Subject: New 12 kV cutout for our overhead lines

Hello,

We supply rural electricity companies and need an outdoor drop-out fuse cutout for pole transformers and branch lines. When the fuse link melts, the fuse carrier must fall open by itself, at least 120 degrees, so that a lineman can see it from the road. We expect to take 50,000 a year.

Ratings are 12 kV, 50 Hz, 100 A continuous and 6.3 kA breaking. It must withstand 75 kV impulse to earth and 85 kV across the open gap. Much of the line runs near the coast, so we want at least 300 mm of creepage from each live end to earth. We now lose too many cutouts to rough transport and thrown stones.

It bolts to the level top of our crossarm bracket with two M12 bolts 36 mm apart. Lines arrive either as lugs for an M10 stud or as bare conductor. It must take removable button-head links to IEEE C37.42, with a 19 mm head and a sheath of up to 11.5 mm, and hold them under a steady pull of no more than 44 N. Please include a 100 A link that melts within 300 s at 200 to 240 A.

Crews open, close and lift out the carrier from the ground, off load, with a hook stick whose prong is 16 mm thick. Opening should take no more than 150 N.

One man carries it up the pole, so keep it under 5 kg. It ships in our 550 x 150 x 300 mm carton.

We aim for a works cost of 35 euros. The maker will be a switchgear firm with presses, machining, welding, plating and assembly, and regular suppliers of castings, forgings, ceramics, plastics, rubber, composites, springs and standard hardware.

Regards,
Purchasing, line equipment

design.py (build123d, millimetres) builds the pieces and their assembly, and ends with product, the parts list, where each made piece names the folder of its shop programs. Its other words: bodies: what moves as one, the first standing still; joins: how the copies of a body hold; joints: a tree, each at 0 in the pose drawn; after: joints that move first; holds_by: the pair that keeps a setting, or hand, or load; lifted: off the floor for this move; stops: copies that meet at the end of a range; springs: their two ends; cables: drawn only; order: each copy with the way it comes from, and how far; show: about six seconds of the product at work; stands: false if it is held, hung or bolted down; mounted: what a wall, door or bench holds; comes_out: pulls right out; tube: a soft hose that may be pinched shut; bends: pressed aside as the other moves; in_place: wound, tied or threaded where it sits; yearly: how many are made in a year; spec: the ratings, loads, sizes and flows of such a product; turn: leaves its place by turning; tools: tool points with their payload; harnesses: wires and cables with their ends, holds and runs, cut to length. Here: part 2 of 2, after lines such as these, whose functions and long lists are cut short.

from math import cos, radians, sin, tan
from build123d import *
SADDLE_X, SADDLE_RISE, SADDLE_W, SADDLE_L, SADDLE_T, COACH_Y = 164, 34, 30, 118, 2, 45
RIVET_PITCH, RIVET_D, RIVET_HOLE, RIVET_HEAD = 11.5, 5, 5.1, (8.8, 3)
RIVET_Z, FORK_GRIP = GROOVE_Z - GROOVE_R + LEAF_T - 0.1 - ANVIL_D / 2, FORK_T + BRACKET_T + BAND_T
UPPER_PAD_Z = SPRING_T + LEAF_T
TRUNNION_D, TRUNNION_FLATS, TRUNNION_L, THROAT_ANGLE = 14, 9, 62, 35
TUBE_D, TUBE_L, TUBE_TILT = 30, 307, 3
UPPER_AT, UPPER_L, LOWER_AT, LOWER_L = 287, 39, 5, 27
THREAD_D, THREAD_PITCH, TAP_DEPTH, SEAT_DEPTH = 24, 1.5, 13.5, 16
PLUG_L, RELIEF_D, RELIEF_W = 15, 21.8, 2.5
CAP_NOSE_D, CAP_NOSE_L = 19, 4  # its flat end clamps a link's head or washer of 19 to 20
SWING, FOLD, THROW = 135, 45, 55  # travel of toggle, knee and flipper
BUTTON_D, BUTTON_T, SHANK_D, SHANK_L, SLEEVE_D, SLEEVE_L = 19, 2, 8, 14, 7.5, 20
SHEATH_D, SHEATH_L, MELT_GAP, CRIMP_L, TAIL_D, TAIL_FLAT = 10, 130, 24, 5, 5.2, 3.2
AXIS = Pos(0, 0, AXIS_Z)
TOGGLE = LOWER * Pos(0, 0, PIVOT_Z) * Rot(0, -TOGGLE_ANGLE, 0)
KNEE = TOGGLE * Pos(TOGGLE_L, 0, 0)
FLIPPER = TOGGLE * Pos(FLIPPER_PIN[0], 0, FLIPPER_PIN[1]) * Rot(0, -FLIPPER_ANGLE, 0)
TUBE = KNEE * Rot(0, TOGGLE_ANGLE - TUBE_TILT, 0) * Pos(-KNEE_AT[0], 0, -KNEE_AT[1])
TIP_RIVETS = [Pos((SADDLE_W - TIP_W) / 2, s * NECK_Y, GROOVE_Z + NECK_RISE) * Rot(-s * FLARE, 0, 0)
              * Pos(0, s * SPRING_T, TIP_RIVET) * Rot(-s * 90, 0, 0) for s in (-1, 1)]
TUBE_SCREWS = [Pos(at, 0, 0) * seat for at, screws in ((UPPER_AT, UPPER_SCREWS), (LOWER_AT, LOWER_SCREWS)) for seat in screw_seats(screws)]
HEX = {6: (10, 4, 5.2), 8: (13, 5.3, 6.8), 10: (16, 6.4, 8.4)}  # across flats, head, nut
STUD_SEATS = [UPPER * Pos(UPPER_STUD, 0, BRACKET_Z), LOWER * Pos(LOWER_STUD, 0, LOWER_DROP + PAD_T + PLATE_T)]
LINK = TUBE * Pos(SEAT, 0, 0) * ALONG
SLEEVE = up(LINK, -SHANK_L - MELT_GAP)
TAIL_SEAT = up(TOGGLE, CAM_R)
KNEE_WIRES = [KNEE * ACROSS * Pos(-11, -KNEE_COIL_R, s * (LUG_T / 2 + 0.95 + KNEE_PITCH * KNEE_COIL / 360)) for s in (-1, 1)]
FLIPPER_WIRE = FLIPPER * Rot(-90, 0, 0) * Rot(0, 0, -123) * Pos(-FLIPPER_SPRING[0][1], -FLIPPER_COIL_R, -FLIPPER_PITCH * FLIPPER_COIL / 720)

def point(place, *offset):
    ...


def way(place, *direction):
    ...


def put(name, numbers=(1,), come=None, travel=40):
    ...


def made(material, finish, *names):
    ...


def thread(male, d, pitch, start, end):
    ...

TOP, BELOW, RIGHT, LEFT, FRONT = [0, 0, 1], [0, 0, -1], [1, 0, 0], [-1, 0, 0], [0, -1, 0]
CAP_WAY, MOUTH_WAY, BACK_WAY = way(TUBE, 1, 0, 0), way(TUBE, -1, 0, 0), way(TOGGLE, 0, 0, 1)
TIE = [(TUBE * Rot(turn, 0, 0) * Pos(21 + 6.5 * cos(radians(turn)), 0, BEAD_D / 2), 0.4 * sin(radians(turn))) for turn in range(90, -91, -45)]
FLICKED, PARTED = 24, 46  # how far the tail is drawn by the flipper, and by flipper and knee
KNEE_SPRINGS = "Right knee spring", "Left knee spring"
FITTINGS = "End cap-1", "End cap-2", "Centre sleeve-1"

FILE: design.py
pieces = {
    **made("pultruded GRP", "#c9cfa0 plastic", "Core rod"),
    **made("silicone HTV", "#8f2015 plastic", "Housing"),
    **made("steel DC01", "zinc steel", "Saddle", "Upper bracket", "Fork", "Hinge bracket", "Upper stiffener", "Lower stiffener"),
    **made("cold-heading steel C10C", "zinc steel", "End cap"),
    **made("mild steel S235", "zinc steel", "Mounting strap", "Centre sleeve"),
    **made("structural steel S355", "zinc steel", "U strap", "Clamp half"),
    **made("copper ETP", "copper", "Upper contact", "Lower contact", "Upper terminal", "Lower terminal", "Clamp plate",
           "Band rivet", "Pivot rivet"),
    **made("copper ETP", "tin", "Link button", "Link sleeve"),
    **made("stainless spring steel 301", "stainless steel", "Upper spring", "Lower spring", *KNEE_SPRINGS, "Flipper spring"),
    **made("stainless steel 304", "stainless steel", "Band", "Flipper", "Strain wire"),
    **made("filament-wound GRP", "#e6dc7e plastic", "Fuse tube"),
    **made("insulation winding", "#a8703c plastic", "Liner", "Sheath"),  # wound vulcanised fibre
    **made("brass CC754S", "brass", "Upper ferrule", "Lower ferrule", "Toggle"),
    **made("brass C360", "brass", "Cap"),
    **made("brass C260", "brass", "Relief disc"),
    **made("fine silver", "silver", "Fuse wire"),
    "Solder plug": {"bought": "tin solder preform Sn99.9, melts at 232 C", "material": "tin", "finish": "tin", "grams": 1},
    "Tail turn": {"bought": "tinned copper strand 16 mm2, the end of the link's tail", "material": "copper", "finish": "tin"},
    "Coach bolt": {"bought": "DIN 603 coach bolt M8x45, fully threaded", "material": "steel", "finish": "zinc steel",
                   "threads": [thread(True, 8, 1.25, [0, 0, -6], [0, 0, -45])]},
    "Clamp bolt": {"bought": "ISO4017 M6x25"},
    "Upper bolt": {"bought": "ISO4017 M8x25"},
    "Lower bolt": {"bought": "ISO4017 M8x25"},
    "Terminal bolt": {"bought": "ISO4017 M10x25"},
    "Tail screw": {"bought": "ISO4017 M6x16", "finish": "stainless steel"},
    "Tail washer": {"bought": "NF E 25-511 wide conical spring washer M6 x 18", "material": "stainless steel", "finish": "stainless steel"},
    "Ferrule screw": {"bought": "ISO7045 M3x5", "finish": "stainless steel"},
    "Washer M8": {"bought": "ISO7089 M8"},
    **{f"Nut M{d}": {"bought": f"ISO4032 M{d}"} for d in HEX},
    **{f"Lock washer M{d}": {"bought": f"DIN 127 spring washer M{d}", "material": "spring steel", "finish": "zinc steel"} for d in HEX},
    "Fork rivet": {"bought": f"RIVET {RIVET_D}x{FORK_GRIP:g}", "finish": "zinc steel"},
    "Tip rivet": {"bought": f"RIVET 4x{UPPER_PAD_Z:g}", "finish": "copper"},
}
for name in ("Upper contact", "Upper spring", "Lower spring", "Flipper spring"):
    pieces[name]["flexible"] = True
for name in ("Band rivet", "Pivot rivet"):
    pieces[name]["set"] = True
pieces["Upper ferrule"]["threads"] = [thread(False, THREAD_D, THREAD_PITCH, [UPPER_L, 0, 0], [UPPER_L - TAP_DEPTH, 0, 0])]
pieces["Cap"]["threads"] = [thread(True, THREAD_D, THREAD_PITCH, [0, 0, CAP_NOSE_L], [0, 0, PLUG_L - RELIEF_W])]

product = {
    "name": "Drop-out fuse cutout 12 kV 100 A",
    "yearly": 50000,
    "pieces": pieces,
    "bodies": {
        "base": ["Core rod-1"],
        "toggle": ["Toggle-1", "Pivot rivet-1", "Pivot rivet-2", "Right knee spring-1", "Left knee spring-1", "Flipper spring-1",
                   "Tail turn-1", "Tail washer-1", "Tail screw-1"],
        "tube": ["Fuse tube-1", "Liner-1", "Upper ferrule-1", "Lower ferrule-1", "Link button-1", "Fuse wire-1",
                 "Strain wire-1", "Sheath-1", *[f"Ferrule screw-{n + 1}" for n in range(len(TUBE_SCREWS))]],
        "cap": ["Cap-1", "Relief disc-1"],
        "mount": ["Mounting strap-1", *[f"{name}-{n}" for name in ("Clamp half", "Clamp bolt", "Lock washer M6", "Nut M6") for n in (1, 2)]],
        "flipper": ["Flipper-1"],
        "tail": ["Link sleeve-1", "Solder plug-1"],
    },
    "joins": [
        *[[name, "Core rod-1", "crimp"] for name in FITTINGS],
        *[["Housing-1", name, "overmould"] for name in ("Core rod-1", *FITTINGS)],
        ["Mounting strap-1", "Clamp half-1", "weld"],  # MIG fillet on both sides
        *[[name, "Fuse tube-1", "glue"] for name in ("Liner-1", "Upper ferrule-1", "Lower ferrule-1")],  # the epoxy also locks the screws
        *[[name, "Link button-1", "crimp"] for name in ("Fuse wire-1", "Strain wire-1")],
        ["Sheath-1", "Link button-1", "glue"],
        ["Solder plug-1", "Link sleeve-1", "solder"],
        ["Relief disc-1", "Cap-1", "solder"],  # keeps rain out; the gas presses the disc on its shoulder
        ["Band rivet-1", "Fork-1", "stake"],
        *[[f"Pivot rivet-{n}", "Toggle-1", "stake"] for n in (1, 2)],
    ],
    "joints": [
        {"name": "swing", "type": "hinge", "on": "base", "moves": "toggle", "at": point(TOGGLE), "axis": FRONT, "range": [0, SWING],
         "holds_by": ["Upper contact-1", "Upper ferrule-1"]},
        # The taut tail holds the flipper, and the flipper latches the knee. Freed, knee and swing move together
        {"name": "knee", "type": "hinge", "on": "toggle", "moves": "tube", "at": point(KNEE), "axis": [0, 1, 0], "range": [0, FOLD],
         "after": {"melt": PARTED, "flip": THROW, "swing": 70}, "holds_by": ["Flipper-1", "Lower ferrule-1"]},
        {"name": "flip", "type": "hinge", "on": "toggle", "moves": "flipper", "at": point(FLIPPER), "axis": FRONT, "range": [0, THROW],
         "after": {"melt": FLICKED}},
        # Both wires are soldered in the sleeve; when the tin melts, flipper and knee draw it down the bore by the tail
        {"name": "melt", "type": "slide", "on": "tube", "moves": "tail", "at": point(SLEEVE), "axis": MOUTH_WAY, "range": [0, PARTED],
         "comes_out": True, "holds_by": ["Strain wire-1", "Solder plug-1"]},
        {"name": "unscrew", "type": "screw", "on": "tube", "moves": "cap", "at": point(LINK), "axis": CAP_WAY, "pitch": THREAD_PITCH,
         "range": [0, 7 * 360], "comes_out": True},
        # Before it is hung, the clamp is slackened and the strap is turned away from the tube.
        {"name": "mount", "type": "hinge", "on": "base", "moves": "mount", "at": point(AXIS), "axis": RIGHT,
         "lifted": True, "holds_by": ["Clamp half-1", "Centre sleeve-1"]},
    ],
    "stops": [
        {"joint": "swing", "at": 0, "between": ["Upper ferrule-1", "Band rivet-1"]},
        {"joint": "swing", "at": SWING, "between": ["Toggle-1", "Hinge bracket-1"]},
        {"joint": "knee", "at": 0, "between": ["Lower ferrule-1", "Toggle-1"]},
        {"joint": "knee", "at": FOLD, "between": ["Lower ferrule-1", "Toggle-1"]},
        {"joint": "flip", "at": 0, "between": ["Flipper-1", "Fuse tube-1"]},
        {"joint": "flip", "at": THROW, "between": ["Flipper-1", "Toggle-1"]},
    ],
    # Contacts and latch are greased. The lower fingers also follow their cams by 1.7
    "bends": [["Upper contact-1", "Upper ferrule-1"], ["Upper spring-1", "Upper ferrule-1"]],
    "springs": [
        *[{"copy": f"{name}-1", "from": ["toggle", point(wire)], "to": ["tube", point(KNEE, 5, y, 11.9)]}
          for name, wire, y in zip(KNEE_SPRINGS, KNEE_WIRES, (0.4, -0.4))],
        {"copy": "Flipper spring-1", "from": ["toggle", point(FLIPPER_WIRE)], "to": ["flipper", point(FLIPPER, 13.4, 10.3, 5.7)]},
    ],
    # The transit wire is a twisted loop, taken off before the cutout is hung or worked
    "cables": [{"d": 1.5, "finish": "zinc steel", "through": [
        ["toggle", point(TOGGLE, 34, -14, 14), way(TUBE, 0.4, -0.2, 1)],
        *[["tube", point(place), way(place, slope, 1, 0)] for place, slope in TIE],
        ["toggle", point(TOGGLE, 34, 14, 14), way(TUBE, -0.4, -0.2, -1)]]}],
    # The bare tail is crimped in the sleeve. The link comes 575 long; its tail is drawn taut over the flipper, wrapped round
    # the screw and trimmed. The run is the free length up to that turn
    "harnesses": [{
        "name": "Link tail", "after": "Tail screw-1",
        "ends": {"sleeve": {"on": "Link sleeve-1", "by": "lead", "at": point(SLEEVE, 0, 0, -SLEEVE_L), "out": MOUTH_WAY},
                 "clamp": {"on": "Tail turn-1", "by": "screw", "at": point(TAIL_SEAT, 3, 0, TAIL_D / 2), "out": way(TOGGLE, 1, 0, 0)}},
        "runs": [["sleeve", 316, point(TUBE, 20, 0, 0), point(TUBE, -5.5, 0, -2), point(TUBE, -11, 0, -15), "clamp"]],
        "cables": [{"kind": "1x16 grey flex cable, bare tinned copper", "d": TAIL_D, "from": "sleeve", "to": "clamp", "cores": [["L", "1", "1", "grey", 100]]}]}],
    "order": [
        put("Core rod"), put("Centre sleeve", come=RIGHT, travel=220), put("End cap", [1], RIGHT, 50), put("End cap", [2], LEFT, 50),
        {"put": ["Housing-1"], "in_place": "poured"},  # injected round the rod and its fittings
        {"group": "mount", "steps": [put("Clamp half"), put("Mounting strap", come=TOP)]},
        put("@mount", come=TOP, travel=60), put("Clamp half", [2], BELOW, 60),
        put("Clamp bolt", [1, 2], BELOW), put("Lock washer M6", [1, 2], TOP), put("Nut M6", [1, 2], TOP),
        {"group": "guide", "steps": [put("Upper bracket"), put("Fork", come=RIGHT), put("Band", come=LEFT),
                                     put("Band rivet", come=LEFT), put("Fork rivet", [1, 2], RIGHT)]},
        {"group": "upper", "steps": [
            put("Upper spring"), put("Upper contact", come=RIGHT),
            *[put("Tip rivet", [n + 1], way(place, 0, 0, 1), 10) for n, place in enumerate(TIP_RIVETS)],
            put("Upper terminal", come=RIGHT), put("Upper stiffener", come=RIGHT), put("@guide", come=RIGHT, travel=90),
            put("Saddle", come=BELOW), put("Washer M8", [5], LEFT), put("Lock washer M8", [5], LEFT),
            put("Upper bolt", come=TOP, travel=140), put("Nut M8", [5], BELOW)]},
        put("@upper", come=TOP),
        {"group": "lower", "steps": [
            put("Saddle", [2]), put("Lower stiffener", come=TOP, travel=70), put("Lower terminal", come=TOP, travel=70),
            put("Lower contact", come=TOP), put("Lower spring", come=FRONT, travel=90),
            put("Washer M8", [6], TOP), put("Lock washer M8", [6], TOP),
            put("Lower bolt", come=TOP, travel=60), put("Nut M8", [6], BELOW), put("Hinge bracket", come=TOP, travel=50)]},
        put("@lower", come=TOP),
        put("U strap", [1, 2], BELOW, 50), put("Coach bolt", [1, 2, 3, 4], BELOW, 60),
        *[put(name, [1, 2, 3, 4], TOP) for name in ("Washer M8", "Lock washer M8", "Nut M8")],
        put("Clamp plate", [1], BELOW), put("Clamp plate", [2], TOP),
        put("Terminal bolt", [1, 2], BELOW), put("Lock washer M10", [1, 2], TOP), put("Nut M10", [1, 2], TOP),
        {"group": "link", "steps": [put("Link button"), put("Fuse wire", come=MOUTH_WAY), put("Strain wire", come=MOUTH_WAY),
                                    put("Solder plug", come=MOUTH_WAY), put("Link sleeve", come=MOUTH_WAY),
                                    put("Sheath", come=MOUTH_WAY, travel=SHEATH_L)]},
        {"group": "cap", "steps": [put("Cap"), put("Relief disc", come=MOUTH_WAY)]},
        {"group": "carrier", "steps": [
            put("Fuse tube"), put("Liner", come=CAP_WAY, travel=TUBE_L + 5),
            put("Upper ferrule", come=CAP_WAY), put("Lower ferrule", come=MOUTH_WAY),
            *[put("Ferrule screw", [n + 1], way(TUBE * seat, 0, 0, 1), 10) for n, seat in enumerate(TUBE_SCREWS)],
            put("Right knee spring", come=[0, 1, 0]), put("Left knee spring", come=FRONT),
            put("Toggle", come=way(TOGGLE, -1, 0, -1)), put("Pivot rivet", [1], FRONT),
            put("Flipper spring", come=BACK_WAY), put("Flipper", come=BACK_WAY), put("Pivot rivet", [2], FRONT),
            # The link goes in tail first, with the tail already crimped on
            put("@link", come=CAP_WAY, travel=SHEATH_L + 10), put("@cap", come=CAP_WAY),
            put("Tail turn", come=BACK_WAY), put("Tail washer", come=BACK_WAY), put("Tail screw", come=BACK_WAY)]},
        {"put": ["@carrier"], "turn": {"at": point(TOGGLE), "axis": FRONT, "angle": SWING - 3},
         "path": [way(Rot(0, -THROAT_ANGLE, 0), 26, 0, 0), [0, 0, 120]]},
    ],
    "show": [
        {"move": {"melt": FLICKED, "flip": THROW}, "seconds": 0.6},
        {"move": {"swing": 20, "knee": 21, "melt": (FLICKED + PARTED) / 2}, "seconds": 0.4},
        {"move": {"swing": FOLD, "knee": FOLD, "melt": PARTED}, "seconds": 0.4},
        {"move": {"swing": 105, "knee": 38}, "seconds": 0.9},
        {"move": {"swing": SWING, "knee": 15, "flip": 19}, "seconds": 0.7},
        {"move": {"knee": 0}, "seconds": 0.3},
        {"move": {"melt": 0, "flip": 0}, "seconds": 0.7},
        {"move": {"swing": 0}, "seconds": 2},
    ],
    "stands": False,
    "mounted": ["Mounting strap-1"],
    "spec": {"volts": 12000, "amps": 100, "hz": 50, "ka": 6.3, "bil_kv": 85, "watts_lost": 12, "cooling": "AN", "grams": 4350,
             "size": [483, SADDLE_L, 255],
             "mates": [[f"Terminal bolt-{n + 1}", "stud M10", point(seat), TOP] for n, seat in enumerate(STUD_SEATS)]
             + [["Mounting strap-1", "holes 36"]],
             # The open carrier is lifted out by a hook stick in the toggle's eye, off load, with the upper terminal live.
             "swap": {"pull": way(Rot(0, -THROAT_ANGLE, 0), 1, 0, 0), "grip": "Toggle-1", "release": "swing", "live": True, "tools": True},
             "loads": [{"on": "Upper ferrule-1", "newtons": 150, "way": BELOW}]},
}
